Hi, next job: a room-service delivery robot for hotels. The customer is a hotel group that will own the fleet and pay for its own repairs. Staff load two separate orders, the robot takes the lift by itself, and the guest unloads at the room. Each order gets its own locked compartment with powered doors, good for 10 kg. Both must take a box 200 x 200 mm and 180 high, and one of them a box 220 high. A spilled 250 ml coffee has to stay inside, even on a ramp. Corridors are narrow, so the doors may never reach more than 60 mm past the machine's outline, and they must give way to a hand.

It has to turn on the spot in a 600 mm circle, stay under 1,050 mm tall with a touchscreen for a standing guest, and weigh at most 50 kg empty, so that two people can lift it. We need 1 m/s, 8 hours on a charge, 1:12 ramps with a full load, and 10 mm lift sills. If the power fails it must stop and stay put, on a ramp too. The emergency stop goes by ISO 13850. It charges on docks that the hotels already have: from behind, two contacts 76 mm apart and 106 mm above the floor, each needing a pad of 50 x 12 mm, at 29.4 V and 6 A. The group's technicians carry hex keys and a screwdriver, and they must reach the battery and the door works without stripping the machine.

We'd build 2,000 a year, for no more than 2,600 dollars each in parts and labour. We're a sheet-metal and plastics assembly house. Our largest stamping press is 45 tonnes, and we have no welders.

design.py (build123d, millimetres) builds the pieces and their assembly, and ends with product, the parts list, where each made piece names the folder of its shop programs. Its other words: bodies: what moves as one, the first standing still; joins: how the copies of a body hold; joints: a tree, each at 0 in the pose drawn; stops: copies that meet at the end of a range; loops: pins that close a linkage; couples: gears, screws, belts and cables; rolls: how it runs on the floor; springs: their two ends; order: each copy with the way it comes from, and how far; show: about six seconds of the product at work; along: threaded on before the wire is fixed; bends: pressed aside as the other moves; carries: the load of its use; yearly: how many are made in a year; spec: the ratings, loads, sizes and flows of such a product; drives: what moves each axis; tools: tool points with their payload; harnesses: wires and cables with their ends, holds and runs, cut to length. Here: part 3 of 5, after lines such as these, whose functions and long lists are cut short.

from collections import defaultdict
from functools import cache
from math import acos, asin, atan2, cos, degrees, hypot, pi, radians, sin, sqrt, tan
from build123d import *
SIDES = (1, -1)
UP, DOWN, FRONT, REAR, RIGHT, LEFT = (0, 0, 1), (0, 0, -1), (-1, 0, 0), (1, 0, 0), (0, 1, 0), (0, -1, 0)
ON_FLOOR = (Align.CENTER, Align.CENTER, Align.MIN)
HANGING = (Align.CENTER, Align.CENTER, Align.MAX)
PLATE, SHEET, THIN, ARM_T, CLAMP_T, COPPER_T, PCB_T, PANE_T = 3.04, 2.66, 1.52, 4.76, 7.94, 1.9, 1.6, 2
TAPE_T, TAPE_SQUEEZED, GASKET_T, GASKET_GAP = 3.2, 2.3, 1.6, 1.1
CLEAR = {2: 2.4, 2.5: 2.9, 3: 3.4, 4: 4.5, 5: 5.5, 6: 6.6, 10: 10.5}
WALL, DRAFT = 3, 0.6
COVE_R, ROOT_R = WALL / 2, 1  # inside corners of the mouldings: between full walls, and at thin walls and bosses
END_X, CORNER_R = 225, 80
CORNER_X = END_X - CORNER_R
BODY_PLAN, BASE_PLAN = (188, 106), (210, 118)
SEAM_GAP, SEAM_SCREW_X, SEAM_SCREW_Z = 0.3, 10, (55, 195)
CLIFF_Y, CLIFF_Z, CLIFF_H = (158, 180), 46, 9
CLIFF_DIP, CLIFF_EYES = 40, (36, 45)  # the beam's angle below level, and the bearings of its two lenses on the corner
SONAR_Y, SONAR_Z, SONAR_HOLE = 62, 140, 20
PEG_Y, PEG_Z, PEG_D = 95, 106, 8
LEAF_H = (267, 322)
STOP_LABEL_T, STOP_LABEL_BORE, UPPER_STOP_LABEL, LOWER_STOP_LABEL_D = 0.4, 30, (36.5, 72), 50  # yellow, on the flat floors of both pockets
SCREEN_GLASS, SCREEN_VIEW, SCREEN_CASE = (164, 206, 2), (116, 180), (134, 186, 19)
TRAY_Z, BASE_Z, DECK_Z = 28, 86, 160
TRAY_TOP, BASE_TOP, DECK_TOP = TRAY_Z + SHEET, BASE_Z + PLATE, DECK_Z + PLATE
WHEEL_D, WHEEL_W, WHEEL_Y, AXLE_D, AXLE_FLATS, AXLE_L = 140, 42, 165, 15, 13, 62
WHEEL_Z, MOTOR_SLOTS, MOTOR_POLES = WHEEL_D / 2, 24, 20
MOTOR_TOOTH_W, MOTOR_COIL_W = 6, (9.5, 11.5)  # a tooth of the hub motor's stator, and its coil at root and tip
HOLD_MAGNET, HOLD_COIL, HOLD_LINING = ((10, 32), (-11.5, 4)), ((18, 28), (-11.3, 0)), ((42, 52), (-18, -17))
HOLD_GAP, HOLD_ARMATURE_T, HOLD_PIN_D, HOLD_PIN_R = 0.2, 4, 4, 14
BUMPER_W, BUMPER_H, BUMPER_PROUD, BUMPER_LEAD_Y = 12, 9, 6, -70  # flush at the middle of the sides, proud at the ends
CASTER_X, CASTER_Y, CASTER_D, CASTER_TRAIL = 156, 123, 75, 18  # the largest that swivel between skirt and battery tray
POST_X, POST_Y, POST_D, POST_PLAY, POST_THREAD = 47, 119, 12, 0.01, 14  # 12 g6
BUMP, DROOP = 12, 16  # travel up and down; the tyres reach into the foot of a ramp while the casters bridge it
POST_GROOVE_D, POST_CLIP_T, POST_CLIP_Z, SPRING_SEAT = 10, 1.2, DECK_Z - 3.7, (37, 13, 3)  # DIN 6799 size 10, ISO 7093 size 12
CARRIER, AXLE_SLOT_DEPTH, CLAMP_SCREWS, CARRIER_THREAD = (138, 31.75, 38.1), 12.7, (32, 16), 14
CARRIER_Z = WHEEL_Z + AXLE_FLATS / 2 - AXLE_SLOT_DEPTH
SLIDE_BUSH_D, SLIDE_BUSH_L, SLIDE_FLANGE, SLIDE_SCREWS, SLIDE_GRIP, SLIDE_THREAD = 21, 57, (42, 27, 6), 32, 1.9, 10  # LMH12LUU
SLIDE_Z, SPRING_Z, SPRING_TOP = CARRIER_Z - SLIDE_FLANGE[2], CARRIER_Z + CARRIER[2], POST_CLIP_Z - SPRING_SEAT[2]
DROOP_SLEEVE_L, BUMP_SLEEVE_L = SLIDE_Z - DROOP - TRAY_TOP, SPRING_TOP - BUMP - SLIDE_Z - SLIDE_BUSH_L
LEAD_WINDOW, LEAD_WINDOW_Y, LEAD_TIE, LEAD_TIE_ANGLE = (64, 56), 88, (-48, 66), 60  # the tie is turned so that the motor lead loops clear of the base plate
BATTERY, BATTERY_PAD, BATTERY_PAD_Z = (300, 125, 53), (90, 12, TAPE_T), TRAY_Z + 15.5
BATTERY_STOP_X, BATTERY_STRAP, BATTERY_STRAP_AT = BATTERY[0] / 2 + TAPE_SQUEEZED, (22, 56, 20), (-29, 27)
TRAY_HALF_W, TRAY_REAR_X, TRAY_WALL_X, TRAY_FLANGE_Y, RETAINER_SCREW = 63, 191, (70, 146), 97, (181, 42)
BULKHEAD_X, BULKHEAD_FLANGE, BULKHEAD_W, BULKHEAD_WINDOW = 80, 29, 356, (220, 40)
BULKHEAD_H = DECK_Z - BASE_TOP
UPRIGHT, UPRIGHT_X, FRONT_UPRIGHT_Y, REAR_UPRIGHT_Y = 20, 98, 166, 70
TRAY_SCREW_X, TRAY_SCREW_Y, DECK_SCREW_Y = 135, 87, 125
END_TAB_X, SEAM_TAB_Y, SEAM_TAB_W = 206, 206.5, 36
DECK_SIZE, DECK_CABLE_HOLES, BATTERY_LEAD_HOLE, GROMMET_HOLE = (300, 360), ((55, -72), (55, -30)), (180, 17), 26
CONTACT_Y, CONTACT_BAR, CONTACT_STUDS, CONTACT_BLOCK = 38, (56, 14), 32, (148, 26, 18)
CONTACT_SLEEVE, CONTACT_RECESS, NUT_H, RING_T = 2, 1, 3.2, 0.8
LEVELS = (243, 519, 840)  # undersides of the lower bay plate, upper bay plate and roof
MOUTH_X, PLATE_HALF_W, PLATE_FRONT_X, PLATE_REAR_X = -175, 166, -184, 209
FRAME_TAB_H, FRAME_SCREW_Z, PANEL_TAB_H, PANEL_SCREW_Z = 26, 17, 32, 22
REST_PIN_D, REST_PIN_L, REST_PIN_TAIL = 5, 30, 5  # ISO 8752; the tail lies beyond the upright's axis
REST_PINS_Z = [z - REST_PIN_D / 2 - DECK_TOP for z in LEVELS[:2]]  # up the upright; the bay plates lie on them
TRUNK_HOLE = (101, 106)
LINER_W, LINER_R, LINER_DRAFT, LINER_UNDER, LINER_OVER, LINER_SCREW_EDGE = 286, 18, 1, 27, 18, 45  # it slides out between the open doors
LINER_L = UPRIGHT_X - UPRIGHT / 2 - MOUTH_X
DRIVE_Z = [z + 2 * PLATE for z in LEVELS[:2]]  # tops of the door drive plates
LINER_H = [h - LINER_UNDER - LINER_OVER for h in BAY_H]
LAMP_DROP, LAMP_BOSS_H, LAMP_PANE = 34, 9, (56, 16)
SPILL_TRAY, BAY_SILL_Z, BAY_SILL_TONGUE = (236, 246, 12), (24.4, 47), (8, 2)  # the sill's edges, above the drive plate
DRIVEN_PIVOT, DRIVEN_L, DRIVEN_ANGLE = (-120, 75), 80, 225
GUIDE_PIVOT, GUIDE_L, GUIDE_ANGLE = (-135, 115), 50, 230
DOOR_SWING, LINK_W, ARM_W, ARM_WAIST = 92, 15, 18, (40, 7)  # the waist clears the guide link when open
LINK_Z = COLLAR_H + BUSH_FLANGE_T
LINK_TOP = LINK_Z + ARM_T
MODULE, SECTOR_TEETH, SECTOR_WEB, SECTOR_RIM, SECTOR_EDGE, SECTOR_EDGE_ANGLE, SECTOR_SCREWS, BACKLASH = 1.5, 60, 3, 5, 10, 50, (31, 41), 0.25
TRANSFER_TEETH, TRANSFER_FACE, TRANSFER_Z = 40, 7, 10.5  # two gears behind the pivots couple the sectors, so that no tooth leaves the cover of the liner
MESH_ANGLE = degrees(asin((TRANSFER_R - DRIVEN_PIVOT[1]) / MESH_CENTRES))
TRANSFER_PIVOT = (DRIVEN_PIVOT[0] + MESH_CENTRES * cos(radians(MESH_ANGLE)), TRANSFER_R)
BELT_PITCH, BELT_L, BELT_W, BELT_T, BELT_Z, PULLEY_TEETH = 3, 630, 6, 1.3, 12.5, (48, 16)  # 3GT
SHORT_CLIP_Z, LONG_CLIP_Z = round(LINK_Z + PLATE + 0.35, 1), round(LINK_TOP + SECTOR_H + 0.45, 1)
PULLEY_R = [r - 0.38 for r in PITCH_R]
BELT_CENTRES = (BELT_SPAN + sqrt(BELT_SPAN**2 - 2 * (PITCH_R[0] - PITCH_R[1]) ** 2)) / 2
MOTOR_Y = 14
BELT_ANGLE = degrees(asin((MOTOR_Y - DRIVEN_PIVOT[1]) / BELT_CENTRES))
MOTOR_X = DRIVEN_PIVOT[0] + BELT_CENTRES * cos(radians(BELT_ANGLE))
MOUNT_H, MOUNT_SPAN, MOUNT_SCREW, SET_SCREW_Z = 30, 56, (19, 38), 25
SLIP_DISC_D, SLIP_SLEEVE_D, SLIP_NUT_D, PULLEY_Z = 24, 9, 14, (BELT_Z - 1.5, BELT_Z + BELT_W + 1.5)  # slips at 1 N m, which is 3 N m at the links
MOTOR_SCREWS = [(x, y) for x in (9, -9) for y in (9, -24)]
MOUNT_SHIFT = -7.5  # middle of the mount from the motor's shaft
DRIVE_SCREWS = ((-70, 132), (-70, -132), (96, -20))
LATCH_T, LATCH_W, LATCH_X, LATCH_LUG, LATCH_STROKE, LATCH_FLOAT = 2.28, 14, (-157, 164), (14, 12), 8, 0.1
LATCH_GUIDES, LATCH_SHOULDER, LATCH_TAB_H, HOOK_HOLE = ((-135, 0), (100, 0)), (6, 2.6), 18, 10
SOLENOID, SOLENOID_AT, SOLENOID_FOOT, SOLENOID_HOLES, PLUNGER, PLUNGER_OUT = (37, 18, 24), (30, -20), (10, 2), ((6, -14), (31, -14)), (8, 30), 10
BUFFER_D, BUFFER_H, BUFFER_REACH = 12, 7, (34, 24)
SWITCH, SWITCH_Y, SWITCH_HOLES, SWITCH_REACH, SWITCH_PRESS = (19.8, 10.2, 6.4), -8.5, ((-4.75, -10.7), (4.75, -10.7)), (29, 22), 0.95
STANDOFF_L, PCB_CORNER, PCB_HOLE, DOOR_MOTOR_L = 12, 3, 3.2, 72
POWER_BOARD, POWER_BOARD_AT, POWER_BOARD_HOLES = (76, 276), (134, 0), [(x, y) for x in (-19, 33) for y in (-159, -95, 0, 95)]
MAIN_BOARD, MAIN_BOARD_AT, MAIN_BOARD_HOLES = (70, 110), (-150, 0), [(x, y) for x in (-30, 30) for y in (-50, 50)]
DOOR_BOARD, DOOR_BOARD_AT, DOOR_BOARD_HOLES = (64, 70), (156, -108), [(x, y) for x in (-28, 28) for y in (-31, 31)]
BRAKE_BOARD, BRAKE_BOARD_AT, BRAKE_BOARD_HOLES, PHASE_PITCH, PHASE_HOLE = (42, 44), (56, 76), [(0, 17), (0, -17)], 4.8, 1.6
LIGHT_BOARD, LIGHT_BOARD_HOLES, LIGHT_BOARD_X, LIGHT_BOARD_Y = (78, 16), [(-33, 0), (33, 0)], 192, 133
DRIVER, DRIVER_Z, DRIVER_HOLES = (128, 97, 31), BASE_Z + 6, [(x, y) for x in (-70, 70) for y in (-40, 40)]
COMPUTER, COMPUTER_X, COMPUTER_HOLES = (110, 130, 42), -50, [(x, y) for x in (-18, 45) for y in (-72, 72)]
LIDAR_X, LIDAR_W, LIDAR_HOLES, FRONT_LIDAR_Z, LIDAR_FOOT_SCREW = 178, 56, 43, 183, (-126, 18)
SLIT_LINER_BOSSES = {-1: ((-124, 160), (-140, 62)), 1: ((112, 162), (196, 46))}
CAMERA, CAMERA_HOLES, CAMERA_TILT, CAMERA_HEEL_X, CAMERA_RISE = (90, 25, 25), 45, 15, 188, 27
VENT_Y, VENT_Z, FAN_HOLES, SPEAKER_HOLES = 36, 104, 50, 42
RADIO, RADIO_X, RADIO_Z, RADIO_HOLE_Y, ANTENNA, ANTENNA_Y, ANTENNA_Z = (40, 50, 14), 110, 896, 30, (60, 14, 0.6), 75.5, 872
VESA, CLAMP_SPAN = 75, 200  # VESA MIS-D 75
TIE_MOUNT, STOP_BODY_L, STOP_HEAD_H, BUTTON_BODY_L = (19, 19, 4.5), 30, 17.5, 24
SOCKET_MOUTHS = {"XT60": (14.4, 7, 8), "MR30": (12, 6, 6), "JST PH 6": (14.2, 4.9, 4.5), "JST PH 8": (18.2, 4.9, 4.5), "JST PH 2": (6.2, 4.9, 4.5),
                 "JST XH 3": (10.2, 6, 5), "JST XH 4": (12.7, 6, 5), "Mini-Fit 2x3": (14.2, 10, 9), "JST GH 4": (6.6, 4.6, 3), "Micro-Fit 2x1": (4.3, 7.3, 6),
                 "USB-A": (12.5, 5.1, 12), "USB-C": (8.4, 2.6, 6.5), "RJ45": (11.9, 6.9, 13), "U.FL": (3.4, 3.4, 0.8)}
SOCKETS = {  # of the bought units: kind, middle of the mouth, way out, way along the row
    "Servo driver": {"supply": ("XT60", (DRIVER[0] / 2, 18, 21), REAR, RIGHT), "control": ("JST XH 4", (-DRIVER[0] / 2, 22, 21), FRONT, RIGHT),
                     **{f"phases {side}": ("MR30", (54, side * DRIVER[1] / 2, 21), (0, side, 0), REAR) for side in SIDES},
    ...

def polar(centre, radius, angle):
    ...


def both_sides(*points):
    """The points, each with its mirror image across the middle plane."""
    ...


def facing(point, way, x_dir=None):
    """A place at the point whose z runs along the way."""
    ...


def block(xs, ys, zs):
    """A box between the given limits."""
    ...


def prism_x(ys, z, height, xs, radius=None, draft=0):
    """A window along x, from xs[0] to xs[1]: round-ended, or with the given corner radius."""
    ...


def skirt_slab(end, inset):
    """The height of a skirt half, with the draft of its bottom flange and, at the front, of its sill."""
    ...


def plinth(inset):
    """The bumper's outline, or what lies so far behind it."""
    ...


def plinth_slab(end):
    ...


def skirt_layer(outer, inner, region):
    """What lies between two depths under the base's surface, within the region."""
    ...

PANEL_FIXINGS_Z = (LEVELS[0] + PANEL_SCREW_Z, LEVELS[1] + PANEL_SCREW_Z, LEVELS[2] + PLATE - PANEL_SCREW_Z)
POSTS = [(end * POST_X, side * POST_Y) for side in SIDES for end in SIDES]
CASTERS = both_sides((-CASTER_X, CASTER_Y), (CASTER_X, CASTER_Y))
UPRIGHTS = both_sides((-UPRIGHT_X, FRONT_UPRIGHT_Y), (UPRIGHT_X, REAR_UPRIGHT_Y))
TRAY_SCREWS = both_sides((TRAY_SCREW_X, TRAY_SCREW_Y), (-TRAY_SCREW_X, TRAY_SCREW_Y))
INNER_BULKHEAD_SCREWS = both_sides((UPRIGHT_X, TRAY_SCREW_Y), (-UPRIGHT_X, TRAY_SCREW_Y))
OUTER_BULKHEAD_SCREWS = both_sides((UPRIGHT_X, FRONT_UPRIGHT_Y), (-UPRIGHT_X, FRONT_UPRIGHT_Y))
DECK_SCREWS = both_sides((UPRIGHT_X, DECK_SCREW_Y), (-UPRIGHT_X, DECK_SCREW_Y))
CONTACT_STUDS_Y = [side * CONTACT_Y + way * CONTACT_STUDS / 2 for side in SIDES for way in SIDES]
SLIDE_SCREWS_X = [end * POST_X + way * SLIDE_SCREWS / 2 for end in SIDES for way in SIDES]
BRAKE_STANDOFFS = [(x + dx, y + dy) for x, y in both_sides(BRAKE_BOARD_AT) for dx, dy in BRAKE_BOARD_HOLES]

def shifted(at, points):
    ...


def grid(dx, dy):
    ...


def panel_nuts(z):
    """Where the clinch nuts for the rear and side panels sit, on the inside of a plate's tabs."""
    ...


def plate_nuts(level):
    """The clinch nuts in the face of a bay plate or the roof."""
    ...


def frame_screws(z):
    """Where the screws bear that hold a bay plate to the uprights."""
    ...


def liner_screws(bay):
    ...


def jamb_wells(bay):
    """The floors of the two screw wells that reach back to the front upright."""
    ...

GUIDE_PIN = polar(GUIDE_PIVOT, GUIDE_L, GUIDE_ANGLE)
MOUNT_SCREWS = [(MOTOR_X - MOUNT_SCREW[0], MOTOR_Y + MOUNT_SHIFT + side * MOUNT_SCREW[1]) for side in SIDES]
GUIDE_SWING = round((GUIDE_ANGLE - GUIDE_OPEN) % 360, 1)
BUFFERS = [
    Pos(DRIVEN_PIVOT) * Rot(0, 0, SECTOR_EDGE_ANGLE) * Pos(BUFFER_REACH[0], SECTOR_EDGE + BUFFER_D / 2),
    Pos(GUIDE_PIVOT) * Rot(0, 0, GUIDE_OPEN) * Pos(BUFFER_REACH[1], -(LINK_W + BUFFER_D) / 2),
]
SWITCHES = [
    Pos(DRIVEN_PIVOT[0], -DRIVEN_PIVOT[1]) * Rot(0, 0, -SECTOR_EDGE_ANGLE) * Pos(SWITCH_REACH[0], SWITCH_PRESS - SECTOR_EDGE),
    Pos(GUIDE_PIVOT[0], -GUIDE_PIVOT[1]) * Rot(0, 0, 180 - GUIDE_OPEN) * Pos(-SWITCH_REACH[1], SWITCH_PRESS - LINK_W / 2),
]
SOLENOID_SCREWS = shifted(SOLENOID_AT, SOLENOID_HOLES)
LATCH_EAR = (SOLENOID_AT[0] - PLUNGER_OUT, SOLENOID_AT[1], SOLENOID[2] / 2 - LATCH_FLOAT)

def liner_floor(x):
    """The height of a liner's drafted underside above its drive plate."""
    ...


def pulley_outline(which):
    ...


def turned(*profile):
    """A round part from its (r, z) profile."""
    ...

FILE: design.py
def make_grommet():
    seat, rim = GROMMET_HOLE / 2, GROMMET_HOLE / 2 + 2
    return turned((seat - 2, -1.5), (rim, -1.5), (rim, 0), (seat, 0), (seat, PLATE), (rim, PLATE), (rim, PLATE + 1.5), (seat - 2, PLATE + 1.5))


def make_motor_axle():
    """The hub motor's hollow axle with the stator's spider; z runs outward from the middle of the wheel."""
    r = AXLE_D / 2
    with BuildPart() as axle:
        add(turned((4, -AXLE_L), (r, -AXLE_L), (r, -16.5), (10, -16.5), (10, 4), (32, 4), (32, 13.5), (29, 13.5), (29, 7),
                   (10, 7), (10, 8), (r, 8), (r, 17), (0, 17), (0, 7), (4, 7)))
        for side in SIDES:
            add(block((-r, r), (side * AXLE_FLATS / 2, side * r), (-AXLE_L, -28)), mode=Mode.SUBTRACT)
        with PolarLocations(19.5, 6):
            Hole(6)
    return axle.part


def make_motor_stator():
    with BuildPart() as stack:
        with BuildSketch():
            Circle(49.5)
            Circle(47.5, mode=Mode.SUBTRACT)
            with PolarLocations(48.5, MOTOR_SLOTS, 180 / MOTOR_SLOTS):
                Rectangle(4, 2.5, mode=Mode.SUBTRACT)
            with PolarLocations(41.5, MOTOR_SLOTS):
                Rectangle(13, MOTOR_TOOTH_W)
            Circle(36)
            Circle(32, mode=Mode.SUBTRACT)
        extrude(amount=10, both=True)
    return stack.part


def make_motor_winding():
    root, tip = (width / 2 for width in MOTOR_COIL_W)
    with BuildPart() as coils:
        with BuildSketch():
            with PolarLocations(42, MOTOR_SLOTS):
                Polygon((-5, -root), (5, -tip), (5, tip), (-5, root), align=None)
        extrude(amount=12.5, both=True)
        with PolarLocations(42, MOTOR_SLOTS):
            Box(12, MOTOR_TOOTH_W, 20, mode=Mode.SUBTRACT)
        add(turned((38, 12), (41, 12), (41, 13.5), (38, 13.5)))
    return coils.part


def make_motor_encoder():
    return turned((22, 13.5), (47, 13.5), (47, 15), (22, 15))


def annulus(radii, faces):
    return turned((radii[0], faces[0]), (radii[1], faces[0]), (radii[1], faces[1]), (radii[0], faces[1]))

def make_brake_magnet():  # its six springs lie in the inner pole
    """The holding brake's steel pot, fast on the axle inside the stator. Three pins take the armature's torque."""
    with BuildPart() as pot:
        add(annulus(*HOLD_MAGNET))
        add(annulus(HOLD_COIL[0], (HOLD_MAGNET[1][0], HOLD_COIL[1][1])), mode=Mode.SUBTRACT)
        with Locations((0, 0, HOLD_MAGNET[1][0])):
            with PolarLocations(HOLD_PIN_R, 3):
                Cylinder(HOLD_PIN_D / 2, HOLD_ARMATURE_T, align=HANGING)
    return pot.part


def make_brake_armature():
    """Drawn lifted, as it is while the robot drives. Without current the springs press its rim on the lining of the motor's cover."""
    (hub, pole), (face, _) = HOLD_MAGNET
    bore, back, rim, shoe = hub + 0.5, face - HOLD_ARMATURE_T, HOLD_LINING[0][1], HOLD_LINING[1][1] + HOLD_GAP
    with BuildPart() as armature:
        add(turned((bore, back), (24, back), (26, shoe), (rim, shoe), (rim, -14), (pole + 2, -14), (pole, face), (bore, face)))
        with PolarLocations(HOLD_PIN_R, 3):
            Hole((HOLD_PIN_D + 0.1) / 2)
    return armature.part


def make_motor_rotor():
    return turned((0, 18), (13, 18), (13, 17), (16, 17), (16, 8), (20, 8), (20, 18), (53, 18), (53, -18), (58, -18), (58, 21), (0, 21))


def make_motor_cover():
    with BuildPart() as cover:
        add(turned((8, -27.5), (19, -27.5), (22, -21), (58, -21), (58, -18), (20, -18), (20, -16.5), (16, -16.5), (16, -25.5), (13, -25.5), (13, -26), (8, -26)))
        with Locations((0, 0, -21)):
            with PolarLocations(55, 6):
                Cylinder(2.75, 2, align=HANGING)
    return cover.part


def make_motor_magnets():
    with BuildPart() as ring:
        with BuildSketch():
            Circle(53)
            Circle(50.2, mode=Mode.SUBTRACT)
            with PolarLocations(50.5, MOTOR_POLES):
                Rectangle(4, 1.5, mode=Mode.SUBTRACT)
        extrude(amount=11, both=True)
    return ring.part


def make_tyre():
    with BuildPart() as tyre:
        Cylinder(WHEEL_D / 2, WHEEL_W)
        fillet(tyre.edges().filter_by(GeomType.CIRCLE), 6)
        Hole(58)
        for z in (-9, 7):
            add(turned((WHEEL_D / 2 - 2, z), (WHEEL_D, z), (WHEEL_D, z + 2), (WHEEL_D / 2 - 2, z + 2)), mode=Mode.SUBTRACT)
    return tyre.part


def make_caster_stem():
    """Stem, upper race and king pin; z = 0 is the face under the base plate."""
    return turned((0, -9), (10, -9), (10, -7.6), (6, -7.6), (6, -3.5), (21, -3.5), (21, -2), (16, 0), (5, 0), (5, 17), (0, 17))


def make_caster_fork():
    axle = (CASTER_TRAIL, CASTER_D / 2 - BASE_Z)
    with BuildPart() as fork:
        add(turned((6.05, -7.5), (23, -7.5), (23, -3.5), (6.05, -3.5)))
        for side in SIDES:
            with BuildSketch(Plane.XZ.offset(side * 14)):
                Polygon((-15, -6), (axle[0] - 7, axle[1] - 5), (axle[0] + 8.5, axle[1] + 2), (16, -6), align=None)
                with Locations(axle):
                    Circle(9)
            extrude(amount=1.25, both=True)
        with Locations(facing((axle[0], 0, axle[1]), (0, 1, 0))):
            Cylinder(4, 36)
    return fork.part


def make_caster_wheel():
    with BuildPart() as wheel:
        Cylinder(CASTER_D / 2, 22)
        fillet(wheel.edges().filter_by(GeomType.CIRCLE), 6)
        Cylinder(11, 25.2)
        Hole(4.05)
    return wheel.part


def case(size, radius=3):
    with BuildPart() as box:
        with BuildSketch():
            RectangleRounded(*size[:2], radius)
        extrude(amount=size[2])
    return box.part


def make_battery():
    with BuildPart() as pack:
        Box(*BATTERY, align=ON_FLOOR)
        fillet(pack.edges(), 4)
    return pack.part


def make_battery_strap():
    """A loop of webbing on the pack's rear end."""
    reach, width, height = BATTERY_STRAP
    with BuildPart() as strap:
        with BuildSketch():
            RectangleRounded(2 * reach, width, 15)
            RectangleRounded(2 * reach - 3, width - 3, 13.5, mode=Mode.SUBTRACT)
            split(bisect_by=Plane.YZ)
        extrude(amount=height)
    return strap.part


def sockets(unit):
    """The mouths of a bought unit's sockets."""
    mouths = []
    for kind, at, out, row in SOCKETS[unit].values():
        width, height, depth = SOCKET_MOUTHS[kind]
        mouths.append(facing(at, out, row) * block((-width / 2, width / 2), (-height / 2, height / 2), (-depth, 0)))
    return mouths


def make_tie_mount():
    """The cable runs along x; the tie passes under the bridge."""
    with BuildPart() as mount:
        add(case((*TIE_MOUNT[:2], 1.8), 2))
        Box(8, 5, TIE_MOUNT[2], align=ON_FLOOR)
        add(block((-2, 2), (-3, 3), (1.8, 3.3)), mode=Mode.SUBTRACT)
    return mount.part


def make_servo_driver():
    return finned_case("Servo driver", DRIVER, DRIVER_HOLES, CLEAR[3])


def make_navigation_computer():
    return finned_case("Navigation computer", COMPUTER, COMPUTER_HOLES, CLEAR[4])


def finned_case(name, size, mounting, hole_d):
    """A closed unit with cooling fins and four mounting ears, 3 thick."""
    with BuildPart() as unit:
        add(case(size))
        with Locations((0, 0, size[2])):
            with GridLocations(0, 10, 1, int(size[1] / 10) - 1):
                Box(size[0], 6, 8, mode=Mode.SUBTRACT)
        with Locations(*mounting):
            add(case((14, 16, 3)))
            Cylinder(hole_d / 2, 3, align=ON_FLOOR, mode=Mode.SUBTRACT)
        add(sockets(name), mode=Mode.SUBTRACT)
    return unit.part


def make_lidar():
    with BuildPart() as lidar:
        add(case((LIDAR_W, LIDAR_W, 14), 7))
        add(turned((0, 14), (27, 14), (27, 23), (25, 23), (24, 39), (22, 41), (0, 41)))
        with GridLocations(LIDAR_HOLES, LIDAR_HOLES, 2, 2):
            Cylinder(2.5 / 2, 7.5, align=ON_FLOOR, mode=Mode.SUBTRACT)
    return lidar.part


def make_depth_camera():
    with BuildPart() as camera:
        add(case(CAMERA, 6))
        with Locations(*[(x, 0, CAMERA[2]) for x in (-32, -17, 12, 33)]):
            Hole(4.5, 1)
        with GridLocations(CAMERA_HOLES, 0, 2, 1):
            Cylinder(3 / 2, 6, align=ON_FLOOR, mode=Mode.SUBTRACT)
        add(sockets("Depth camera"), mode=Mode.SUBTRACT)
    return camera.part


def make_ultrasonic_sensor():
    r = SONAR_HOLE / 2
    return turned((0, -20), (r, -20), (r, -WALL - 3), (r + 0.7, -WALL), (r, -WALL), (r, 0), (11.5, 0), (10.5, 1.5), (0, 1.5))


def cliff_sensor(side):
    """Drawn for the front end. Its lenses look down over the bumper, at the floor ahead of the caster."""

    def outline(inset):
        return prism_x((side * (CLIFF_Y[0] + inset), side * (CLIFF_Y[1] - inset)), CLIFF_Z, CLIFF_H - 2 * inset, (-CORNER_X, -END_X))

    with BuildPart() as sensor:
        add(skirt_layer(0.5, WALL + 1, outline(0.3)))
        add(skirt_layer(WALL + 0.05, WALL + 6, outline(-3)))
        for bearing in CLIFF_EYES:
            with Locations(Pos(-CORNER_X, side * BASE_PLAN[1], CLIFF_Z) * Rot(0, 0, 180 - side * bearing) * Pos(CORNER_R - 0.5, 0) * Rot(0, 90 + CLIFF_DIP, 0)):
                Hole(2, 2.5)
    return sensor.part


def make_bumper():
    """A switching edge that faces outward, bent round the plinth of the rear half and bonded to it by its back."""
    with BuildPart() as edge:
        add(plinth(0))
        add(plinth_slab(1), mode=Mode.INTERSECT)
        add([plinth(BUMPER_W), skirt_slab(1, 0)], mode=Mode.SUBTRACT)
        split(bisect_by=Plane.YZ.offset(2))
        back = plinth(BUMPER_W - 0.1)
        fillet([e for e in edge.faces().sort_by(Axis.Z)[-1].edges() if back.is_inside(e @ 0.5)], COVE_R + 0.3)
    return edge.part


def make_stop_button():
    with BuildPart() as button:
        add(turned((0, -STOP_BODY_L), (11, -STOP_BODY_L), (11, 0), (14.5, 0), (14.5, 4), (9, 4), (9, 9), (16, 9), (16, 14), (12, STOP_HEAD_H - 1), (0, STOP_HEAD_H)))
        add(block((10, 12.7), (-1.5, 1.5), (-2, 0)))
        add(sockets("Stop button"), mode=Mode.SUBTRACT)
    return button.part


def make_upper_stop_label():
    """Lies round the stop button's collar; x runs up the cap's wall."""
    with BuildPart() as label:
        add(case((*UPPER_STOP_LABEL, STOP_LABEL_T)))
        Hole(STOP_LABEL_BORE / 2)
    return label.part


def make_push_button():
    return turned((0, -BUTTON_BODY_L), (8, -BUTTON_BODY_L), (8, 0), (9.5, 0), (8.5, 2), (6.5, 2), (6.5, 3), (0, 3))


def make_release_button():
    """A key switch that springs back from both sides. Held to the left it opens the brake circuit and lifts the holding brakes; held to the right it draws both door latches."""
    with BuildPart() as switch:
        add(turned((0, -STOP_BODY_L), (11, -STOP_BODY_L), (11, 0), (14.5, 0), (13.5, 3), (8, 3), (8, 4), (0, 4)))
        add(block((10, 12.7), (-1.5, 1.5), (-1.2, 0)))
        add([block((-4, 4), (-1, 1), (-12, 4)), *sockets("Release button")], mode=Mode.SUBTRACT)
    return switch.part


def make_service_port():
    with BuildPart() as port:
        add(turned((0, -BUTTON_BODY_L), (8, -BUTTON_BODY_L), (8, 0), (9.5, 0), (8.5, 2), (0, 2)))
        with BuildSketch(Plane.XY.offset(2)):
            SlotOverall(8.4, 2.6)  # USB Type-C receptacle
        extrude(amount=-6.5, mode=Mode.SUBTRACT)
    return port.part


def make_fan():
    with BuildPart() as fan:
        add(case((60, 60, 15), 4))
        Hole(28.5)
        Cylinder(12, 14, align=ON_FLOOR)
        with PolarLocations(20, 4, 45):
            Box(19, 3, 2, align=ON_FLOOR)
        with Locations((0, 0, 8.5)):
            with PolarLocations(18.5, 7):
                Box(17, 11, 1, rotation=(40, 0, 0))
        with GridLocations(FAN_HOLES, FAN_HOLES, 2, 2):
            Hole(CLEAR[3] / 2)
    return fan.part


def make_speaker():
    with BuildPart() as speaker:
        add(case((52, 52, 3), 5))
        add(turned((0, 3), (23, 3), (14, 11), (14, 20), (0, 20)))
        add(turned((0, 0), (21, 0), (7, 7), (0, 5)), mode=Mode.SUBTRACT)
        with GridLocations(SPEAKER_HOLES, SPEAKER_HOLES, 2, 2):
            Hole(CLEAR[3] / 2)
    return speaker.part


def make_screen():
    """Bezel and case of the panel computer; z = 0 is the underside of the bezel."""
    with BuildPart() as screen:
        add(case(SCREEN_GLASS, 5))
        with Locations((0, 0, -SCREEN_CASE[2])):
            add(case(SCREEN_CASE, 5))
            with GridLocations(VESA, VESA, 2, 2):
                Cylinder(4 / 2, 8, align=ON_FLOOR, mode=Mode.SUBTRACT)
        add([make_display(), *sockets("Screen")], mode=Mode.SUBTRACT)
    return screen.part


def make_display():
    return case((*SCREEN_VIEW, SCREEN_GLASS[2]), 0.5)


def make_lift_radio():
    with BuildPart() as radio:
        add(case(RADIO))
        add(case((12, 2 * RADIO_HOLE_Y + 10, 3)))
        with Locations(*both_sides((0, RADIO_HOLE_Y))):
            Hole(CLEAR[3] / 2)
        add(sockets("Lift radio"), mode=Mode.SUBTRACT)
    return radio.part


def make_door_motor():
    """Worm box, motor and encoder; the shaft leaves the face z = 0 downward."""
    with BuildPart() as motor:
        with Locations((0, -8)):
            add(case((32, 46, 25)))
        with Locations(facing((0, -31, 12.5), (0, -1, 0))):
            Cylinder(12.2, DOOR_MOTOR_L - 31, align=ON_FLOOR)
        Cylinder(3.03, 20, align=ON_FLOOR, mode=Mode.SUBTRACT)
        with Locations(*MOTOR_SCREWS):
            Cylinder(3 / 2, 6, align=ON_FLOOR, mode=Mode.SUBTRACT)
        add(sockets("Door motor"), mode=Mode.SUBTRACT)
    return motor.part


def make_door_motor_shaft():
    with BuildPart() as shaft:
        add(turned((0, -18), (3, -18), (3, 20), (0, 20)))
        add(block((2.5, 3), (-3, 3), (-18, -3)), mode=Mode.SUBTRACT)
    return shaft.part


def make_motor_pulley():
    """z = 0 is the drive plate."""
    low, high = PULLEY_Z[0] + 1, PULLEY_Z[1] - 1
    with BuildPart() as pulley:
        extrude(Pos(0, 0, low) * pulley_outline(1), high - low, dir=UP)
        with Locations((0, 0, low - 1), (0, 0, high)):
            Cylinder(SLIP_DISC_D / 2, 1, align=ON_FLOOR)
        Hole(SLIP_SLEEVE_D / 2 + 0.02)
    return pulley.part


def make_slip_hub():  # friction discs, disc spring and nut are drawn with the hub
    """Grips the pulley by its two faces. z = 0 is the drive plate."""
    (low, high), disc, sleeve, collar = PULLEY_Z, SLIP_DISC_D / 2, SLIP_SLEEVE_D / 2, SLIP_NUT_D / 2
    with BuildPart() as hub:
        add(turned((0, low - 2.5), (disc, low - 2.5), (disc, low), (sleeve, low), (sleeve, high), (disc, high), (disc, high + 1.5),
                   (collar, high + 2.5), (collar, SET_SCREW_Z + 2.5), (0, SET_SCREW_Z + 2.5)))
        Hole(3.01)
        with Locations(facing((collar, 0, SET_SCREW_Z), REAR)):
            Hole(3 / 2, 6)
    return hub.part


def make_latch_solenoid():  # its return spring lies inside
    """Its mouth is at x = 0, and its foot on z = 0."""
    length, width, height = SOLENOID
    with BuildPart() as coil:
        add(block((0, length), (-width / 2, width / 2), (0, height)))
        add(block((0, length), (-width / 2 - SOLENOID_FOOT[0], 0), (0, SOLENOID_FOOT[1])))
        with Locations(*SOLENOID_HOLES):
            Hole(CLEAR[3] / 2)
        with Locations(facing((0, 0, height / 2), FRONT)):
            Hole(PLUNGER[0] / 2 + 0.2, PLUNGER[1] - PLUNGER_OUT + LATCH_STROKE + 0.5)
    return coil.part


def make_latch_plunger():
    with BuildPart() as plunger:
        Cylinder(PLUNGER[0] / 2, PLUNGER[1], align=HANGING)
        Hole(3 / 2, 8)
    return plunger.part


def make_door_belt():  # its teeth are left out
    """From the sector's pivot at the origin to the motor along x."""
    lean = 90 - degrees(asin((PULLEY_R[0] - PULLEY_R[1]) / BELT_CENTRES))
    with BuildPart() as belt:
        with BuildSketch():
            for thickness, mode in ((BELT_T, Mode.ADD), (0.02, Mode.SUBTRACT)):
                large = [polar((0, 0), PULLEY_R[0] + thickness, angle) for angle in (lean, 180, -lean)]
                small = [polar((BELT_CENTRES, 0), PULLEY_R[1] + thickness, angle) for angle in (-lean, 0, lean)]
                with BuildLine():
                    ThreePointArc(*large)
                    Line(large[2], small[0])
                    ThreePointArc(*small)
                    Line(small[2], large[0])
                make_face(mode=mode)
        extrude(amount=BELT_W)
    return belt.part


def make_end_switch():
    """y = 0 is the tip of its lever at the operating point."""
    with BuildPart() as switch:
        with Locations((0, SWITCH_Y)):
            Box(*SWITCH, align=ON_FLOOR)
            with Locations(*[(x, -SWITCH[1] / 2, SWITCH[2] / 2) for x in (-8, 0, 8)]):
                Box(0.5, 6, 3)
        with Locations(*SWITCH_HOLES):
            Hole(CLEAR[2] / 2)
        add(make_switch_lever(), mode=Mode.SUBTRACT)
    return switch.part


def make_switch_lever():  # drawn at its operating point; at rest it stands 4 further out
    root = SWITCH_Y + SWITCH[1] / 2
    with BuildPart() as lever:
        with BuildSketch(Plane.XY.offset(1.4)):
            Polygon((-8, root - 4), (-4, root - 4), (-4, root - 3.7), (-7.7, root - 3.7), (-7.7, root + 0.8), (9, -0.3), (9, 0), (-8, root + 1.1), align=None)
        extrude(amount=3.6)
    return lever.part


def door_seal(bay):
    """On the right leaf's meeting edge, at its free thickness."""
    with BuildPart() as tape:
        Box(2 * WALL, TAPE_T, LEAF_H[bay] - 4, align=(Align.MIN, Align.MAX, Align.CENTER))
    return tape.part


# ---------------------------------------------------------------- where each copy sits, in the order of assembly

PLACES, BODIES = defaultdict(list), defaultdict(list)
PLACE_OF, TIES = {}, {}
JOINS, JOINTS, STOPS, LOOPS, COUPLES, DRIVES, SPRINGS, BENDS, ROLLERS = ([] for _ in range(9))
SIDE_NAMES, END_NAMES, BAY_NAMES = {1: "right", -1: "left"}, {-1: "front", 1: "rear"}, ("lower", "upper")
FLIP = Rot(180, 0, 0)


def copy(piece, place=Location(), body="frame", join=None):
    """Adds a copy of the piece and gives its name. join: (the copy that holds it, how)."""
    PLACES[piece].append(place)
    name = f"{piece}-{len(PLACES[piece])}"
    PLACE_OF[name] = place
    BODIES[body].append(name)
    if join:
        JOINS.append([name, *join])
    return name


def put(names, way=None, travel=60):
    names = [names] if isinstance(names, str) else names
    return [{"put": names, "from": list(way), "travel": travel} if way else {"put": names}]


def fit(piece, places, body="frame", join=None, travel=25, way=1):
    """Steps that put copies in along their own z: screws, nuts, pins and bushes."""
    by_way = defaultdict(list)
    for place in places:
        by_way[tuple(round(way * v, 4) + 0.0 for v in place.z_axis.direction)].append(copy(piece, place, body, join))
    return [step for direction, names in by_way.items() for step in put(names, direction, travel)]


def group(name, steps, *path):
    """Builds the steps aside, and brings them in along the path."""
    return [{"group": name, "steps": steps}, {"put": [f"@{name}"], "path": [list(move) for move in path]}]


def at_height(z, points, turn=Location()):
    return [Pos(x, y, z) * turn for x, y in points]


def tie_mounts(host, out, along, points, travel=15):
    """Sticks a cable tie mount on the host at each of the named points."""
    TIES.update({name: copy("Tie mount", facing(point, out, along), join=(host, "glue")) for name, point in points.items()})
    return put([TIES[name] for name in points], out, travel)


def clinch_nuts(d, host, places):
    return fit(f"Clinch nut M{d}", places, join=(host, "press"), travel=10)


def seam_nuts(z):
    return [facing((end * SEAM_SCREW_X, side * (SEAM_TAB_Y - PLATE), z), (0, -side, 0)) for end in SIDES for side in SIDES]


def hinge(name, on, moves, at, axis, **more):
    JOINTS.append({"name": name, "type": "hinge", "on": on, "moves": moves, "at": list(at), "axis": list(axis), **more})


def drive_wheel(side):
    """A hub motor clamped in its carrier, which rolls on two posts. The carrier holds them parallel while they are screwed to the tray."""
    sprung, wheel = f"{SIDE_NAMES[side]} carrier", f"{SIDE_NAMES[side]} wheel"
    seat, hub = Pos(0, side * POST_Y, CARRIER_Z), facing((0, side * WHEEL_Y, WHEEL_Z), (0, side, 0), REAR)
    carrier = copy("Wheel carrier", seat, sprung)
    bores = [(way * POST_X, side * POST_Y) for way in SIDES]
    steps = put(carrier) + fit("Slide bush", at_height(CARRIER_Z, bores, FLIP), sprung, travel=60)
    steps += fit("Bush screw", [seat * Pos(x, 0, -SLIDE_GRIP) * FLIP for x in SLIDE_SCREWS_X], sprung)
    fixed = [copy(part, hub, sprung) for part in ("Motor axle", "Motor stator", "Motor winding", "Motor encoder", "Brake magnet", "Brake coil", "Brake armature")]
    turning = [copy(part, hub, wheel) for part in ("Motor rotor", "Motor cover", "Motor magnets", "Tyre", "Brake lining")]
    bearings = [copy("Motor bearing", hub * Pos(0, 0, z), wheel) for z in (8, -25.5)]  # their inner rings stay with the axle
    steps += put(fixed + turning + bearings, DOWN, 100)
    clamp = Pos(0, side * POST_Y, WHEEL_Z - AXLE_FLATS / 2 - CLAMP_T)
    steps += put(copy("Axle clamp", clamp, sprung), DOWN)
    steps += fit("Clamp screw", [clamp * place for place in at_height(0, grid(*CLAMP_SCREWS), FLIP)], sprung)
    for place in at_height(TRAY_TOP, bores):
        post = copy("Suspension post", place)
        steps += put(post, UP, 100) + fit("Droop sleeve", [place], join=(post, "press"), travel=50, way=-1)
    JOINTS.append({"name": f"{SIDE_NAMES[side]} suspension", "type": "slide", "on": "frame", "moves": sprung,
                   "at": [POST_X, side * POST_Y, WHEEL_Z], "axis": list(UP), "range": [-DROOP, BUMP], "holds_by": "load"})  # the floor sets it, against the springs
    hinge(wheel, sprung, wheel, hub.position, (0, -1, 0))
    DRIVES.append({"joint": wheel, "by": [fixed[1], turning[2]], "rated": 5, "peak": 9, "speed": 984, "brake": True})
    ROLLERS.append([wheel, turning[3]])
    return group(f"{wheel} unit", steps, (0, 0, 100)) + fit("Post screw", at_height(TRAY_Z, bores, FLIP))


def caster(x, y):
    name = f"{END_NAMES[x // CASTER_X]} {SIDE_NAMES[y // CASTER_Y]} caster"
    top, hub = Pos(x, y, BASE_Z) * Rot(0, 0, 180), facing((x - CASTER_TRAIL, y, CASTER_D / 2), (0, 1, 0))
    parts = [copy("Caster stem", top), copy("Caster fork", top, f"{name} fork"), copy("Caster wheel", hub, f"{name} wheel")]
    hinge(f"{name} swivel", "frame", f"{name} fork", top.position, UP)
    hinge(f"{name} roll", f"{name} fork", f"{name} wheel", hub.position, (0, -1, 0))
    ROLLERS.append([f"{name} roll", parts[2]])
    return put(parts, DOWN) + fit("Caster nut", [Pos(x, y, BASE_TOP)])


def charging_contacts():
    seat = facing((END_TAB_X, 0, PEG_Z), REAR, (0, 1, 0))
    steps = put(copy("Contact block", seat))
    for side in SIDES:
        place = seat * Pos(side * CONTACT_Y, 0, CONTACT_BLOCK[2] - CONTACT_RECESS)
        bar = copy("Contact bar", place)
        studs = [place * Pos(way * CONTACT_STUDS / 2, 0, COPPER_T) * FLIP for way in SIDES]
        steps += group(f"{SIDE_NAMES[side]} contact", put(bar) + fit("Contact stud", studs, join=(bar, "press"), travel=35, way=-1), (45, 0, 0))
    nuts = [facing((END_TAB_X - CONTACT_SLEEVE, y, PEG_Z), FRONT) for y in CONTACT_STUDS_Y]
    steps = group("charging contacts", steps + fit("Contact nut", nuts), (40, 0, 0))
    steps += fit("Tapping screw", [facing(p, FRONT) for p in both_sides((END_TAB_X - PLATE, CONTACT_Y, PEG_Z))])
    return steps + fit("Contact nut", [nut * Pos(0, 0, NUT_H + RING_T) for nut in (nuts[0], nuts[3])])


def circuit_board(piece, at, mounting, z):
    return put(copy(piece, Pos(*at, z)), UP, 40) + fit("Screw M3x6", at_height(z + PCB_T, shifted(at, mounting)))


def chassis():
    tray = copy("Battery tray", Pos(0, 0, TRAY_Z))
    steps = put(tray) + clinch_nuts(5, tray, at_height(BASE_Z - SHEET, TRAY_SCREWS + INNER_BULKHEAD_SCREWS, FLIP))
    steps += clinch_nuts(4, tray, at_height(TRAY_Z, both_sides(RETAINER_SCREW), FLIP))
    pads = {end: [facing((end * BATTERY_STOP_X, 0, BATTERY_PAD_Z), (-end, 0, 0), RIGHT)] for end in SIDES}
    steps += fit("Battery pad", pads[-1], join=(tray, "glue"))
    for side in SIDES:
        steps += drive_wheel(side)

    plate = copy("Base plate", Pos(0, 0, BASE_Z))
    standoffs = shifted(POWER_BOARD_AT, POWER_BOARD_HOLES) + shifted(MAIN_BOARD_AT, MAIN_BOARD_HOLES)
    base = put(plate) + fit("Board standoff", at_height(BASE_Z, standoffs), join=(plate, "press"), way=-1)
    base += fit("Driver standoff", at_height(BASE_Z, DRIVER_HOLES + BRAKE_STANDOFFS), join=(plate, "press"), way=-1)
    base += clinch_nuts(5, plate, at_height(BASE_Z, OUTER_BULKHEAD_SCREWS, FLIP) + seam_nuts(SEAM_SCREW_Z[0]))
    base += fit("Grommet", at_height(BASE_Z, [BATTERY_LEAD_HOLE]), join=(plate, "snap"))
    for side in SIDES:
        base += tie_mounts(plate, UP, (*polar((0, 0), 1, -side * LEAD_TIE_ANGLE), 0), {f"motor {side}": (LEAD_TIE[0], side * LEAD_TIE[1], BASE_TOP)})
    for x, y in CASTERS:
        base += caster(x, y)
    steps += group("base plate", base + charging_contacts(), (0, 0, 180))
    steps += fit("Screw M5x8", at_height(BASE_TOP, TRAY_SCREWS))
    steps += put(copy("Servo driver", Pos(0, 0, DRIVER_Z)), UP) + fit("Screw M3x8", at_height(DRIVER_Z + 3, DRIVER_HOLES))
    steps += tie_mounts("Servo driver-1", UP, REAR, {name: (0, y, DRIVER_Z + DRIVER[2]) for name, y in (("link", -10), ("serial", -35))})
    steps += tie_mounts("Servo driver-1", UP, RIGHT, {f"brake {side}": (42, side * 38, DRIVER_Z + DRIVER[2]) for side in SIDES})
    for at in both_sides(BRAKE_BOARD_AT):
        steps += circuit_board("Brake board", at, BRAKE_BOARD_HOLES, DRIVER_Z)
    for end in SIDES:
        channel = copy("Bulkhead", facing((end * BULKHEAD_X, 0, BASE_TOP + BULKHEAD_H / 2), (end, 0, 0), UP))
        nuts = clinch_nuts(5, channel, at_height(DECK_Z - SHEET, both_sides((end * UPRIGHT_X, DECK_SCREW_Y)), FLIP))
        steps += group(f"{END_NAMES[end]} bulkhead", put(channel) + nuts, (0, 0, 80))
    steps += fit("Screw M5x12", at_height(BASE_TOP + SHEET, INNER_BULKHEAD_SCREWS)) + fit("Screw M5x8", at_height(BASE_TOP + SHEET, OUTER_BULKHEAD_SCREWS))
    steps += circuit_board("Power board", POWER_BOARD_AT, POWER_BOARD_HOLES, BASE_Z + STANDOFF_L)
    steps += circuit_board("Main board", MAIN_BOARD_AT, MAIN_BOARD_HOLES, BASE_Z + STANDOFF_L)

    for k, (x, y) in enumerate(POSTS, 1):
        side = SIDE_NAMES[y // POST_Y]
        steps += fit("Bump sleeve", [Pos(x, y, SPRING_TOP - BUMP_SLEEVE_L)], join=(f"Suspension post-{k}", "press"), travel=60)
        steps += fit("Suspension spring", [Pos(x, y, SPRING_Z)], travel=70) + fit("Spring seat", [Pos(x, y, SPRING_TOP)])
        steps += e_clip(Pos(x, y, POST_CLIP_Z) * Rot(0, 0, 0 if x > 0 else 180), "Post clip", 20)
        SPRINGS.append({"copy": f"Suspension spring-{k}", "from": ["frame", [x, y, SPRING_TOP]], "to": [f"{side} carrier", [x, y, SPRING_Z]]})
        if x > 0:
            STOPS.append({"joint": f"{side} suspension", "at": BUMP, "between": [f"Slide bush-{k}", f"Bump sleeve-{k}"]})
            STOPS.append({"joint": f"{side} suspension", "at": -DROOP, "between": [f"Slide bush-{k}", f"Droop sleeve-{k}"]})

    strap = Pos(BATTERY[0] / 2, BATTERY_STRAP_AT[0], TRAY_TOP + BATTERY_STRAP_AT[1])
    steps += put([copy("Battery", Pos(0, 0, TRAY_TOP)), copy("Battery strap", strap)], REAR, 380)
    retainer = copy("Battery retainer", Pos(BATTERY_STOP_X, 0, TRAY_TOP))
    steps += group("battery retainer", put(retainer) + fit("Battery pad", pads[1], join=(retainer, "glue")), (80, 0, 0))
    return steps + fit("Screw M4x8", at_height(TRAY_TOP + SHEET, both_sides(RETAINER_SCREW)))


def deck():
    plate = copy("Deck", Pos(0, 0, DECK_Z))
    computer_screws, foot_screws = shifted((COMPUTER_X, 0), COMPUTER_HOLES), both_sides(LIDAR_FOOT_SCREW)
    steps = put(plate) + clinch_nuts(4, plate, at_height(DECK_Z, computer_screws + foot_screws, FLIP)) + clinch_nuts(5, plate, seam_nuts(SEAM_SCREW_Z[1]))
    steps += fit("Grommet", at_height(DECK_Z, DECK_CABLE_HOLES), join=(plate, "snap"))
    lidar_holes = grid(LIDAR_HOLES, LIDAR_HOLES)
    steps += put(copy("Lidar", Pos(LIDAR_X, 0, DECK_TOP)), UP) + fit("Lidar screw", at_height(DECK_Z, shifted((LIDAR_X, 0), lidar_holes), FLIP))
    front = put(copy("Lidar bracket", Pos(LIDAR_FOOT_SCREW[0], 0, DECK_TOP) * Rot(0, 0, 180)))
    front += put(copy("Lidar", Pos(-LIDAR_X, 0, FRONT_LIDAR_Z) * Rot(0, 0, 180)), UP)
    front += fit("Lidar screw", at_height(FRONT_LIDAR_Z - THIN, shifted((-LIDAR_X, 0), lidar_holes), FLIP))
    steps += group("front lidar", front, (0, 0, 60)) + fit("Screw M4x8", at_height(DECK_TOP + THIN, foot_screws))
    steps += put(copy("Navigation computer", Pos(COMPUTER_X, 0, DECK_TOP)), UP) + fit("Screw M4x8", at_height(DECK_TOP + 3, computer_screws))
    for end in SIDES:
        steps += put(copy(f"{END_NAMES[end].title()} slit liner"), UP)
        steps += fit("Tapping screw", at_height(DECK_Z, both_sides(*SLIT_LINER_BOSSES[end]), FLIP))
    steps += fit("Upright", [Pos(x, y, DECK_TOP) * Rot(0, 0, 90 if x < 0 else 0) for x, y in UPRIGHTS], travel=80)
    steps += fit("Screw M5x16", at_height(DECK_Z, UPRIGHTS, FLIP))
    steps += tie_mounts(plate, UP, REAR, {"data": (20, 128, DECK_TOP), "lidar": (80, 5, DECK_TOP)})
    steps += tie_mounts("Upright-4", LEFT, UP, {"power 0": (UPRIGHT_X, -REAR_UPRIGHT_Y - UPRIGHT / 2, 200)})
    steps = group("deck", steps, (0, 0, 80))
    return steps + fit("Post screw", at_height(DECK_TOP, POSTS)) + fit("Screw M5x8", at_height(DECK_TOP, DECK_SCREWS))


def slot_nuts(screws, grip):
    """Pushes a spring-ball nut down the upright for each of these screws, the lowest first."""
    places = sorted((place * Pos(0, 0, -grip) for place in screws), key=lambda place: place.position.Z)
    return [step for place in places for step in put(copy("Slot nut", place), UP, round(LEVELS[2] + 20 - place.position.Z))]


def unlatched(bay):
    return {f"{BAY_NAMES[bay]} latch": LATCH_STROKE}

def driven_arm(bay, side, plate):
    """A driven link with its sector, on its pin in the drive plate."""
    name = f"{BAY_NAMES[bay]} {SIDE_NAMES[side]}"
    body, axis = f"{name} driven link", Pos(DRIVEN_PIVOT[0], side * DRIVEN_PIVOT[1], DRIVE_Z[bay])
    root = axis * Rot(0, 0, side * DRIVEN_ANGLE)
    link = copy(f"{SIDE_NAMES[side].title()} driven link", root * Pos(0, 0, LINK_Z), body)
    arm = put(link) + fit("Link bush", [root * Pos(0, 0, LINK_Z) * FLIP, root * Pos(DRIVEN_L, 0, LINK_TOP)], body, (link, "press"))
    arm += put(copy("Drive sector" if side > 0 else "Idler sector", axis * Pos(0, 0, LINK_TOP), body), UP)
    arm += fit("Screw M3x8", [root * Pos(r, 0, LINK_TOP + SECTOR_WEB) for r in SECTOR_SCREWS], body)
    pivot, tip = ((root * Pos(r, 0, LINK_Z + ARM_T / 2)).position for r in (0, DRIVEN_L))
    hinge(f"{BAY_NAMES[bay]} doors" if side > 0 else body, "frame", body, pivot, (0, 0, -side), range=[0, DOOR_SWING], after=unlatched(bay))
    hinge(f"{name} leaf", body, f"{name} leaf", tip, (0, 0, side))
    return fit("Sector pin", [root], join=(plate, "stake"), travel=10), group(body, arm, (0, 0, 35)) + e_clip(root * Pos(0, 0, LONG_CLIP_Z))


def guide_link(bay, side, name, seat, pin_body="frame"):
    """A guide link, clipped on the pin that stands at the seat."""
    door = f"{BAY_NAMES[bay]} {SIDE_NAMES[side]}"
    body = f"{door} {name}"
    link = copy("Guide link", seat * Pos(0, 0, LINK_Z), body)
    arm = put(link) + fit("Link bush", [seat * Pos(0, 0, LINK_Z) * FLIP, seat * Pos(GUIDE_L, 0, LINK_Z + PLATE)], body, (link, "press"))
    pivot, tip = ([x, side * y, seat.position.Z + LINK_Z + PLATE / 2] for x, y in (GUIDE_PIVOT, GUIDE_PIN))
    hinge(body, "frame", body, pivot, (0, 0, -side), range=[0, GUIDE_SWING], after=unlatched(bay))
    LOOPS.append({"between": [body, f"{door} leaf"], "at": tip, "axis": list(UP)})
    return group(body, arm, (0, 0, 35)) + e_clip(seat * Pos(0, 0, SHORT_CLIP_Z), body=pin_body)


def guide_arm(bay, side, plate):
    """A guide link on its pin in the drive plate."""
    root = Pos(GUIDE_PIVOT[0], side * GUIDE_PIVOT[1], DRIVE_Z[bay]) * Rot(0, 0, side * GUIDE_ANGLE)
    return fit("Pivot pin", [root], join=(plate, "stake"), travel=10), guide_link(bay, side, "guide link", root)


def transfer_gear(bay, side, plate):
    """On its pin in the drive plate. The right one turns a tooth to its sector, the left one a gap."""
    body, root = f"{BAY_NAMES[bay]} {SIDE_NAMES[side]} transfer gear", Pos(TRANSFER_PIVOT[0], side * TRANSFER_PIVOT[1], DRIVE_Z[bay])
    gear = copy("Transfer gear", root * Rot(0, 0, side * (MESH_ANGLE + 180) + (1 - side) * 90 / TRANSFER_TEETH), body)
    hinge(body, "frame", body, (root * Pos(0, 0, TRANSFER_Z)).position, (0, 0, side))
    return fit("Sector pin", [root], join=(plate, "stake"), travel=10), put(gear, UP, 35) + e_clip(root * Pos(0, 0, LONG_CLIP_Z))


def e_clip(place, piece="E-clip", travel=12, body="frame"):
    return put(copy(piece, place, body), tuple(-place.x_axis.direction), travel)


def door_latch(bay):
    """The slide, screwed to its solenoid's plunger, runs on two shoulder screws. The solenoid's spring locks it."""
    level, body = Pos(0, 0, DRIVE_Z[bay]), f"{BAY_NAMES[bay]} latch"
    seat = level * Pos(0, 0, LATCH_FLOAT)
    slide, ear = copy("Latch slide", seat, body), seat * facing(LATCH_EAR, FRONT)
    solenoid = [copy("Latch solenoid", level * Pos(SOLENOID_AT)), copy("Latch plunger", ear, body)]
    steps = group(body, put(slide) + put(solenoid, REAR) + fit("Screw M3x8", [ear * Pos(0, 0, LATCH_T)], body), (0, 0, 60))
    steps += fit("Latch screw", at_height(DRIVE_Z[bay], LATCH_GUIDES))
    JOINTS.append({"name": body, "type": "slide", "on": "frame", "moves": body, "at": list(seat.position), "axis": list(REAR), "range": [0, LATCH_STROKE]})
    DRIVES.append({"joint": body, "by": solenoid, "rated": 3, "peak": 3, "speed": 80})
    STOPS.extend({"joint": body, "at": end, "between": [slide, f"Latch screw-{2 * bay + 1}"]} for end in (0, LATCH_STROKE))
    return steps + fit("Screw M3x6", at_height(DRIVE_Z[bay] + SOLENOID_FOOT[1], SOLENOID_SCREWS))


def door_drive(bay):
    """Plate, latch, links, gears, belt and motor: built and cycled on the bench."""
    level, name, n = Pos(0, 0, DRIVE_Z[bay]), BAY_NAMES[bay], bay + 1
    plate = copy("Drive plate", level * Pos(0, 0, -PLATE))
    steps = put(plate) + clinch_nuts(4, plate, at_height(DRIVE_Z[bay] - PLATE, MOUNT_SCREWS, FLIP))
    pins, links = zip(*[arm(bay, side, plate) for side in SIDES for arm in (driven_arm, guide_arm, transfer_gear)])
    steps += sum(pins, []) + door_latch(bay) + sum(links, [])
    steps += fit("Door buffer", [level * place for place in BUFFERS])
    steps += fit("Screw M3x10", [level * place * Pos(0, 0, BUFFER_H) for place in BUFFERS])
    for place, cam in zip(SWITCHES, (f"Idler sector-{n}", BODIES[f"{name} left guide link"][0])):
        switch = [copy("End switch", level * place), copy("Switch lever", level * place)]
        steps += [{"put": switch, "path": [list(place.y_axis.direction * -2), [0, 0, 25]]}]
        steps += fit("Switch screw", [level * place * Pos(x, y, SWITCH[2]) for x, y in SWITCH_HOLES])
        BENDS.append([switch[1], cam])

    axis, rotor = level * Pos(MOTOR_X, MOTOR_Y), f"{name} door motor"
    face = axis * Pos(0, 0, MOUNT_H)
    gearmotor = [copy("Door motor", face), copy("Door motor shaft", face, rotor)]
    unit = put(copy("Motor mount", axis * Pos(0, MOUNT_SHIFT) * Rot(0, 0, 90))) + put(gearmotor, UP)
    unit += fit("Screw M3x6", [face * place for place in at_height(-THIN, MOTOR_SCREWS, FLIP)])
    unit += put([copy("Slip hub", axis, rotor), copy("Motor pulley", axis, rotor)], DOWN) + fit("Set screw", [axis * facing((6.5, 0, SET_SCREW_Z), REAR)], rotor)
    steps += group(rotor, unit, (0, 0, 60))
    belt = copy("Door belt", level * Pos(*DRIVEN_PIVOT, BELT_Z) * Rot(0, 0, BELT_ANGLE))
    steps += [{"put": [belt], "in_place": "wound"}]  # an endless belt, slipped on with the motor slid forward
    steps += fit("Screw M4x8", at_height(DRIVE_Z[bay] + THIN, MOUNT_SCREWS))

    hinge(rotor, "frame", rotor, face.position, DOWN)
    pair = f"{name} doors"
    COUPLES.append({"follows": rotor, "drive": pair, "between": [f"Motor pulley-{n}", f"Drive sector-{n}"], "belt": belt})
    train = [(pair, f"Drive sector-{n}", SECTOR_TEETH), (f"{name} right transfer gear", f"Transfer gear-{2 * n - 1}", TRANSFER_TEETH),
             (f"{name} left transfer gear", f"Transfer gear-{2 * n}", TRANSFER_TEETH), (f"{name} left driven link", f"Idler sector-{n}", SECTOR_TEETH)]
    for driver, follower in zip(train, train[1:]):
        COUPLES.append({"follows": follower[0], "drive": driver[0], "ratio": driver[2] / follower[2], "between": [follower[1], driver[1]]})
    DRIVES.append({"joint": pair, "by": gearmotor, "rated": 1.5, "peak": 3, "speed": 45})
    STOPS.append({"joint": pair, "at": 0, "between": [f"Drive sector-{n}", f"Door buffer-{2 * n - 1}"]})
    STOPS.append({"joint": pair, "at": DOOR_SWING, "between": [BODIES[f"{name} right guide link"][0], f"Door buffer-{2 * n}"]})
    return group(f"{name} door drive", steps, (0, 0, 620)) + fit("Screw M4x8", at_height(DRIVE_Z[bay], DRIVE_SCREWS))


def plate_with_fittings(level):
    z, piece = LEVELS[level], ("Lower bay plate", "Upper bay plate", "Roof plate")[level]
    plate = copy(piece, Pos(0, 0, z))
    nuts = at_height(z, plate_nuts(level), FLIP) if level < 2 else at_height(z + PLATE, plate_nuts(level))
    steps = put(plate) + clinch_nuts(4, plate, nuts + panel_nuts(PANEL_FIXINGS_Z[level]))
    steps += fit("Grommet", at_height(z, both_sides(TRUNK_HOLE)), join=(plate, "snap"))
    if level < 2:
        steps += fit("Board standoff", at_height(z, shifted(DOOR_BOARD_AT, DOOR_BOARD_HOLES)), join=(plate, "press"), way=-1)
        steps += tie_mounts(plate, UP, REAR, {f"{name} {level}": (x, y, z + PLATE) for name, x, y in (("switches", -20, -134), ("door board", 70, -134), ("latch", 135, -54))})
    if level > 0:
        steps += fit("Top pin", at_height(z, both_sides(DRIVEN_PIVOT, GUIDE_PIVOT), FLIP), join=(plate, "stake"), travel=10)
    else:
        steps += put(copy("Sill seal", Pos(PLATE_FRONT_X, 0, z), join=(plate, "glue")), FRONT)
    if level == 2:
        return group("roof", steps + depth_camera(level), (0, 0, 90)) + fit("Screw M5x16", at_height(z + PLATE, UPRIGHTS))
    screws = frame_screws(z + FRAME_SCREW_Z)
    return rest_pins(level) + slot_nuts(screws, PLATE) + group(piece.lower(), steps, (0, 0, LEVELS[2] + 30 - z)) + fit("Screw M5x8", screws)


def rest_pins(level):
    """A pin through each upright, under the plate's tab, sets the plate's height."""
    steps = []
    for k, ((x, y), screw) in enumerate(zip(UPRIGHTS, frame_screws(0)), 1):
        place = facing((x, y, DECK_TOP + REST_PINS_Z[level]), screw.z_axis.direction) * Pos(0, 0, -REST_PIN_TAIL)
        steps += fit("Rest pin", [place], join=(f"Upright-{k}", "press"), travel=20)
    return steps


def liner_place(bay):
    return Pos(MOUTH_X, 0, DRIVE_Z[bay] + LINER_UNDER + LINER_H[bay] / 2)


def light_board(face):
    """A light board whose lit face lies on two bosses."""
    steps = put(copy("Light board", face * Pos(0, 0, -PCB_T)), tuple(-face.z_axis.direction), 30)
    return steps + fit("Tapping screw", [face * place for place in at_height(-PCB_T, LIGHT_BOARD_HOLES, FLIP)])


def bay_liner(bay):
    """With its four screws out and its lamp unplugged, the liner slides straight out between the open doors and bares their drive."""
    place, lamp_z = liner_place(bay), LINER_H[bay] / 2 - LAMP_DROP
    jambs = [place, place * FLIP]
    wells, screws = [side * well for side in jambs for well in jamb_wells(bay)], [place * screw for screw in liner_screws(bay)]
    box = copy(f"{BAY_NAMES[bay].title()} liner", place)
    lamp = place * facing((LINER_L, 0, lamp_z), FRONT, (0, 1, 0))
    steps = put(box) + put(copy("Lamp window", lamp * Pos(0, 0, -PANE_T), join=(box, "glue")), REAR) + light_board(lamp * Pos(0, 0, -LAMP_BOSS_H))
    steps += tie_mounts(box, REAR, UP, {f"lamp {bay} {k}": (place * Pos(LINER_L, -25, z)).position for k, z in enumerate((85 - LINER_H[bay] / 2, lamp_z - 45), 1)})
    steps += put(copy("Bay sill", Pos(MOUTH_X, 0, DRIVE_Z[bay]), join=(box, "glue")), FRONT)
    steps = slot_nuts(wells + screws, WALL) + group(f"{BAY_NAMES[bay]} liner", steps, (-5, 0, 0), (0, 0, 25), (-330, 0, 0)) + fit("Screw M5x8", screws, travel=80)
    for side, seat in zip(SIDES, jambs):
        steps += put(copy(f"{BAY_NAMES[bay].title()} jamb", seat), (0, side, 0))
    steps += fit("Screw M5x8", wells, travel=80)
    x = MOUTH_X + BAY_SILL_TONGUE[0] + SPILL_TRAY[0] / 2
    tray = copy("Spill tray", Pos(x, 0, DRIVE_Z[bay] + liner_floor(x) + WALL) * Rot(0, -LINER_DRAFT, 0), join=(box, "rests"))
    return steps + [{"put": [tray], "path": [[0, 0, 25], [-320, 0, 0]]}]
